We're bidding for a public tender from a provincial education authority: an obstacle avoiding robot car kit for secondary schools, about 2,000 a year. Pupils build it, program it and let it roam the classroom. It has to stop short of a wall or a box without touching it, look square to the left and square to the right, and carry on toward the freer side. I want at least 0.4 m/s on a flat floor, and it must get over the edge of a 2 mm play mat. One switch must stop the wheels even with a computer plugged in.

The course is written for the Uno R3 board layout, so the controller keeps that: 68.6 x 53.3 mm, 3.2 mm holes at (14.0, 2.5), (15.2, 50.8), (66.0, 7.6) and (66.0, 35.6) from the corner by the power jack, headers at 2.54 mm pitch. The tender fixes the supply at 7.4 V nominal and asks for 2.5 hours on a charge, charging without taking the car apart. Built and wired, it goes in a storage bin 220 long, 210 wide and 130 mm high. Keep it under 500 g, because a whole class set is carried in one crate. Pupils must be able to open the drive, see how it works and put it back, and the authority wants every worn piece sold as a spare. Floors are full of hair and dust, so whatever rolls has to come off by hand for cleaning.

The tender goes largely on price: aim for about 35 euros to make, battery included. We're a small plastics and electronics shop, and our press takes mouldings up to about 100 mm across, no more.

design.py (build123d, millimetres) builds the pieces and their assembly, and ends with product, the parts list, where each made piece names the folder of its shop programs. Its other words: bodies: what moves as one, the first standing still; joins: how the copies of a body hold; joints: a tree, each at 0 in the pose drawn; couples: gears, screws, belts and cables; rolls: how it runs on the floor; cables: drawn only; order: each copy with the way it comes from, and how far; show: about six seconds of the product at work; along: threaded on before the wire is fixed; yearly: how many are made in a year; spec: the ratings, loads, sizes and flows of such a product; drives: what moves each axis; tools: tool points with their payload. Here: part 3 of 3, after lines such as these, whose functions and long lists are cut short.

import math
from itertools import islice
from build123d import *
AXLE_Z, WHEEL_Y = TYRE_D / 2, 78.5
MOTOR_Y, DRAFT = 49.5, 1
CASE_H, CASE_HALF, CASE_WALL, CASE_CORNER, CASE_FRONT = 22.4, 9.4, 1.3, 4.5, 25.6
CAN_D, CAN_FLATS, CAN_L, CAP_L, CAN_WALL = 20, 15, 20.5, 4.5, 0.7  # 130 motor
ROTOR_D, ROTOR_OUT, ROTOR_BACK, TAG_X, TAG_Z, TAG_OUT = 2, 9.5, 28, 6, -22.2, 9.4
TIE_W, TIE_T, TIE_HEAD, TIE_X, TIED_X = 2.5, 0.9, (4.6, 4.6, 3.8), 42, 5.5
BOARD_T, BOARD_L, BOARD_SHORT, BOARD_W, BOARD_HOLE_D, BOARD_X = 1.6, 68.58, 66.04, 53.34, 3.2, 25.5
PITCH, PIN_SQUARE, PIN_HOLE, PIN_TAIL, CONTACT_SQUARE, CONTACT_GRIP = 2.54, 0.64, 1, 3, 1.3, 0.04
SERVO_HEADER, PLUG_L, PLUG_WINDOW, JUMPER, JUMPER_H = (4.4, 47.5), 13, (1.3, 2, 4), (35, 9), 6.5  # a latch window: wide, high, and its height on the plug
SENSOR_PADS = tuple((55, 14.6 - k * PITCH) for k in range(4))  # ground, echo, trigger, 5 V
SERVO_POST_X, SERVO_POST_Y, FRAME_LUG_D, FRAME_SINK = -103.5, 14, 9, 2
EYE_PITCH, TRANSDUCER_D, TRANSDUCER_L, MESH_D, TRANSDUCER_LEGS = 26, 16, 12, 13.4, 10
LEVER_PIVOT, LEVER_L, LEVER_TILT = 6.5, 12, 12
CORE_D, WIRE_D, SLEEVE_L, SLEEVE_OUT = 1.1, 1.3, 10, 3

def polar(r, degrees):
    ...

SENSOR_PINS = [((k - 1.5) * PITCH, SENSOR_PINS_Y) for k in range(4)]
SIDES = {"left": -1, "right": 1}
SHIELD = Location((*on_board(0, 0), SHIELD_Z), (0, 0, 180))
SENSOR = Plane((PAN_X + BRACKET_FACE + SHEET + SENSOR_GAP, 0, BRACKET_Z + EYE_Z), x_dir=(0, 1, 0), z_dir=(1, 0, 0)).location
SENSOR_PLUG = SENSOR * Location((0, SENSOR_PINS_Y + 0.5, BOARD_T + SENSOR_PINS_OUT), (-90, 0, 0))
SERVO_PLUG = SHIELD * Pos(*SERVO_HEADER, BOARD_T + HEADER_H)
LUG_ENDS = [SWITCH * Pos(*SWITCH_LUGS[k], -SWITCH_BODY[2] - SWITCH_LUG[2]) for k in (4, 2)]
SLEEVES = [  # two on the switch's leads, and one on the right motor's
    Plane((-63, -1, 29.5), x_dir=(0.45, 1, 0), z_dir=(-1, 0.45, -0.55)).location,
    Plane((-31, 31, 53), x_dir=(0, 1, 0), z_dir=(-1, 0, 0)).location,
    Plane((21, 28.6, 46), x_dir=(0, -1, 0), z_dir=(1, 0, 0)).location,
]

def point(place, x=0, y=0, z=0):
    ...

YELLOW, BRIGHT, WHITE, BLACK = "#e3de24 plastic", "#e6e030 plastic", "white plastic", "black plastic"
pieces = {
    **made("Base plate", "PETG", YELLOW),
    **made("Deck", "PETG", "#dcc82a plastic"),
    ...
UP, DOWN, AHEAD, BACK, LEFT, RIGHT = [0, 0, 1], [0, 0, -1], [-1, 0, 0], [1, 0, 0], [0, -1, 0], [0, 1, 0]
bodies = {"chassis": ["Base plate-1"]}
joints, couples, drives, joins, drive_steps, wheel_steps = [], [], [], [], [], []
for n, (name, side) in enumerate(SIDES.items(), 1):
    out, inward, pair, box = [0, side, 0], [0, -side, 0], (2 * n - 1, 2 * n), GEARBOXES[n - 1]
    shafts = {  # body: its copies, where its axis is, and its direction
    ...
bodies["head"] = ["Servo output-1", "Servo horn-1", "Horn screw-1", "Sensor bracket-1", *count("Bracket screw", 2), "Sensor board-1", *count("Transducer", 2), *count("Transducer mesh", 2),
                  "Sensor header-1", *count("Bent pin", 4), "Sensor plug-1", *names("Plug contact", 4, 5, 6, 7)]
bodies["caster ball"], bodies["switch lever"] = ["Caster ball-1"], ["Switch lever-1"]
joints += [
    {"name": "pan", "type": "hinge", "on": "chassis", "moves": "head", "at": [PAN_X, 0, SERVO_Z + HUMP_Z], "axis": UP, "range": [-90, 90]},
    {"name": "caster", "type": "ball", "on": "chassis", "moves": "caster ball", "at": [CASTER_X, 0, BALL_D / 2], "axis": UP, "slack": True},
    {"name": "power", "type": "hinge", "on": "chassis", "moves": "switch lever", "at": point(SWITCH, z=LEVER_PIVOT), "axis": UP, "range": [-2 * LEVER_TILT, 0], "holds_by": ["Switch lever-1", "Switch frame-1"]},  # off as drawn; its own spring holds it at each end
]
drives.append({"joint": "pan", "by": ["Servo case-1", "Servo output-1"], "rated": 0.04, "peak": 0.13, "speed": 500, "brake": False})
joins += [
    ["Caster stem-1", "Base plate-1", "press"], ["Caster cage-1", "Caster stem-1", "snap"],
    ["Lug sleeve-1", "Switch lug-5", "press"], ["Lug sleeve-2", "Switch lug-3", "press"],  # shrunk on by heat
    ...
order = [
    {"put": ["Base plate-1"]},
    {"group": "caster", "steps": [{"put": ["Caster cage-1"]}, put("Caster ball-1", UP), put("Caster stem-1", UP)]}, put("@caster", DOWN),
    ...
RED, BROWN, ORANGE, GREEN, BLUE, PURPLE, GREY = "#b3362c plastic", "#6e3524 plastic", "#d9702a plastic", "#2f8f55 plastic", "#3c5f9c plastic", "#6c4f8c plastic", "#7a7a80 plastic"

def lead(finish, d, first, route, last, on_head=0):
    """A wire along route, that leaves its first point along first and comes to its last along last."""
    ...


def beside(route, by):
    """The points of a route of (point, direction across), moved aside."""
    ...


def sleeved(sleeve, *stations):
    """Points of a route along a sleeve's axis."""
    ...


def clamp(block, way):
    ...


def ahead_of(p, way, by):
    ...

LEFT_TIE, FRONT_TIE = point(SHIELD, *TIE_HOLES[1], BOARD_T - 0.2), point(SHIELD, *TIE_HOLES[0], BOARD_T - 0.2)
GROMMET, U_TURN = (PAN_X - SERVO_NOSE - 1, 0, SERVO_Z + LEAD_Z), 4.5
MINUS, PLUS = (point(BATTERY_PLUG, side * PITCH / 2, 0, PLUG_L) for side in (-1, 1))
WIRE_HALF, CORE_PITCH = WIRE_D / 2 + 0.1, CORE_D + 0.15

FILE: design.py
SENSOR_ROUTE = [
    *[(p, RIGHT) for p in ((-112, 0.5, 109), (-97, 2, 111), (-82, 4, 103), (-70, 7, 89), (-59, 9, 70))], ((-51, 9.5, 58), (-0.5, 0.6, -0.7)), ((-45.3, 13.5, 53.2), (0, -0.2, -1)),
    (ahead_of(FRONT_TIE, AHEAD, 3.9), DOWN), ((-42, 24.7, 54.8), (0, 0.3, -1)), ((-36, 27.3, 58), (0.2, 0.2, -1)), ((-31, 24, 59.3), DOWN),
]
SERVO_ROUTE = [
    *[((GROMMET[0] + x, U_TURN + y, GROMMET[2]), DOWN) for x, y in (polar(U_TURN, -90 - 45 * k) for k in range(5))], *[((x, 2 * U_TURN, GROMMET[2]), DOWN) for x in (GROMMET[0] + 3, SERVO_POST_X)],
    ((-86, 7.5, 22), DOWN), ((-74, -2, 23.5), DOWN),
    ((-62, -12, 28.5), (0.3, 0, -1)), ((-51, -24, 38.5), (0.5, 0, -1)), ((-36, -31, 47.6), (0.4, 0, -1)), ((-20, -31, 53.5), (0.3, 0, -1)), ((-7, -31, 55.5), DOWN),
    (ahead_of(LEFT_TIE, LEFT, 6.8), DOWN), ((25, -30.5, 51), DOWN), ((38.6, -28, 54.4), (1, 0, -1)), ((43.5, -24.5, 62), BACK), ((38, -22, 73.5), (1, 0, 0.8)), ((28, -20.5, 78.5), (-0.2, 0, 1)),
]
MOTOR_ROUTES = {  # along the stack and round its rear
    "left": [((-31, -31.5, 37), (1, 0, -0.6)), ((-24, -28.6, 46), (0.6, 0, -1)), ((-10, -28.3, 51), DOWN), (ahead_of(LEFT_TIE, LEFT, 4.2), DOWN), ((28, -27.3, 53.5), DOWN), ((42, -16, 55), (1, 0, -1))],
    "right": [((-31, 31.5, 37), (1, 0, -0.6)), ((-24, 28.6, 44), (0.6, 0, -1)), ((-10, 28.6, 46), DOWN), *sleeved(SLEEVES[2], -8, -5, 5, 8), ((42, 21.5, 50.5), (1, 0, -1))],
}
BATTERY_ROUTE = [
    ((34, 23, 23.4), UP), ((36, 28, 22.8), (0.5, 0, 1)), ((33, 33, 22), (0.6, 0.8, 0.4)), ((24, 35, 21), RIGHT), ((12, 35, 20.7), (0, 0.5, -1)),
    ((0, 34, 21), DOWN), ((-10.5, 32.5, 30), AHEAD), ((-10.8, 32, 38), (-1, -0.6, 0)),
]
SWITCH_ROUTE = [
    *sleeved(SLEEVES[1], -8, -5, 5, 7), ((-43.5, 28.3, 52.7), DOWN), (ahead_of(FRONT_TIE, AHEAD, 6.3), DOWN), ((-46.5, 8, 48.5), (0, 1, -2)), ((-47.5, -3, 41), (1, 1, -2)),
    *sleeved(SLEEVES[0], -8, -4, 0, 4.5, 7),
]


def off_tag(side, up):
    """From a motor's tag along its flat, under the tie that relieves the joint."""
    y, z = side * (MOTOR_Y - CAN_FLATS / 2 - WIRE_HALF), AXLE_Z + up * TIED_X
    return [(TAG_Z - CASE_FRONT + 0.9, y, AXLE_Z + up * TAG_X), (-TIE_X - 1, y, z), (-TIE_X + 1.5, y, z), (-TIE_X + 5.5, y - side * 2, z)]


def onto_lug(k):
    return [point(LUG_ENDS[k], z=z) for z in (-SLEEVE_OUT - 1.5, -SLEEVE_OUT + 0.5, 0)]


cables = [
    *[lead(finish, CORE_D, UP, [point(SENSOR_PLUG, x, 0, PLUG_L), *beside(SENSOR_ROUTE, (k - 1.5) * CORE_PITCH), point(SHIELD, *pad, BOARD_T)], DOWN, on_head=2)
      for k, (finish, (x, _), pad) in enumerate(zip((BLACK, GREY, PURPLE, BLUE), SENSOR_PINS, SENSOR_PADS))],
    *[lead(finish, CORE_D, AHEAD, [*beside(SERVO_ROUTE, (k - 1) * CORE_PITCH), point(SERVO_PLUG, (k - 1) * PITCH, 0, PLUG_L)], DOWN) for k, finish in enumerate((BROWN, RED, ORANGE))],
    *[lead(finish, WIRE_D, BACK, [*off_tag(side, up), *beside(MOTOR_ROUTES[name], -up * WIRE_HALF), ahead_of(clamp(block, way), BACK, 10), clamp(block, way)], AHEAD)
      for block, (name, side) in enumerate(SIDES.items()) for finish, up, way in ((WHITE, 1, 1), (GREEN if side < 0 else RED, -1, 2 - 2 * block))],
    lead(BLACK, WIRE_D, BACK, [MINUS, *beside(BATTERY_ROUTE, -WIRE_HALF), (-9, 33, 48), (-4, 34.5, 54), ahead_of(clamp(4, 1), RIGHT, 6), clamp(4, 1)], LEFT),
    lead(RED, WIRE_D, BACK, [PLUS, *beside(BATTERY_ROUTE, WIRE_HALF), (-14.5, 31, 47), *beside(SWITCH_ROUTE, WIRE_HALF), (-79.5, 8.5, 25), *onto_lug(0)], RIGHT),
    lead(RED, WIRE_D, RIGHT, [clamp(4, 0), ahead_of(clamp(4, 0), RIGHT, 7), (-1, 36.5, 53), (-12, 35.5, 53.5), *beside(SWITCH_ROUTE, -WIRE_HALF), (-75, 8, 26), *onto_lug(1)], RIGHT),
]

product = {
    "name": "Two-wheel obstacle avoiding robot car",
    "yearly": 2000,
    "pieces": pieces,
    "bodies": bodies,
    "joins": joins,
    "joints": joints,
    "couples": couples,
    "drives": drives,
    "tools": [{"on": "Sensor bracket-1", "at": point(SENSOR, z=-TRANSDUCER_L), "payload_kg": 0}],
    "rolls": {"along": AHEAD, "wheels": [["left wheel", "Tyre-1"], ["right wheel", "Tyre-2"]]},
    # Battery rail, 7.4 V (8.4 full) from the pack, whose board cuts off at 4 A: red lead from its plug to the toggle switch, which is the stop,
    # red on to the supply terminal and a 2 A self-resetting fuse, with a diode across the rail against swapped leads; black lead to that terminal's ground.
    # It gives about 0.7 A running and 2.8 A at a start. The pack is charged through its own socket, with the plug pulled.
    # Wheel rails: each motor has an L293D of its own with both bridges in parallel through 0.22 ohm (2 x 0.6 A), which leaves it about 6 V: 0.2 A running,
    # 0.55 A at the rated torque (1.3 W in the chip) and 1.1 A at a start. A 0.55 A self-resetting fuse before each chip ends a stall.
    # Left motor: rear chip, white and green lead, speed on D11. Right motor: front chip, white and red lead, speed on D6. Both leads end at the rear terminals.
    # The 74HC595 sets their directions, and the program stops the wheels before it reverses them. There are no brakes or encoders.
    # Servo rail, 5 V 2 A from a step-down converter on the shield: 0.15 A running and 0.6 A stalled. Signal on D9; brown, red and orange ribbon.
    # Logic rail, 5 V 0.25 A from the controller's AMS1117, which takes 0.16 A (0.5 W) for the controller, the shield's chips and the sensor (trigger A0, echo A1, four-core ribbon).
    # The battery rail feeds that regulator through a diode and the yellow jumper, so barrel jack and USB reach neither pack, wheels nor servo, and the stop always holds.
    "cables": cables,
    "order": order,
    "show": [
        {"move": {"power": -2 * LEVER_TILT}, "seconds": 0.3}, {"light": True, "seconds": 0.2},
        {"move": {"roll": 160}, "seconds": 1.3}, {"move": {"roll": 110}, "seconds": 0.7},
        {"move": {"pan": -90}, "seconds": 0.7}, {"move": {"pan": 90}, "seconds": 1.2}, {"move": {"pan": 0}, "seconds": 0.7},
        {"move": {"roll": 260}, "seconds": 1.3},
    ],
    "spec": {"grams": 416, "volts": 7.4, "run_hours": 2.5},
}
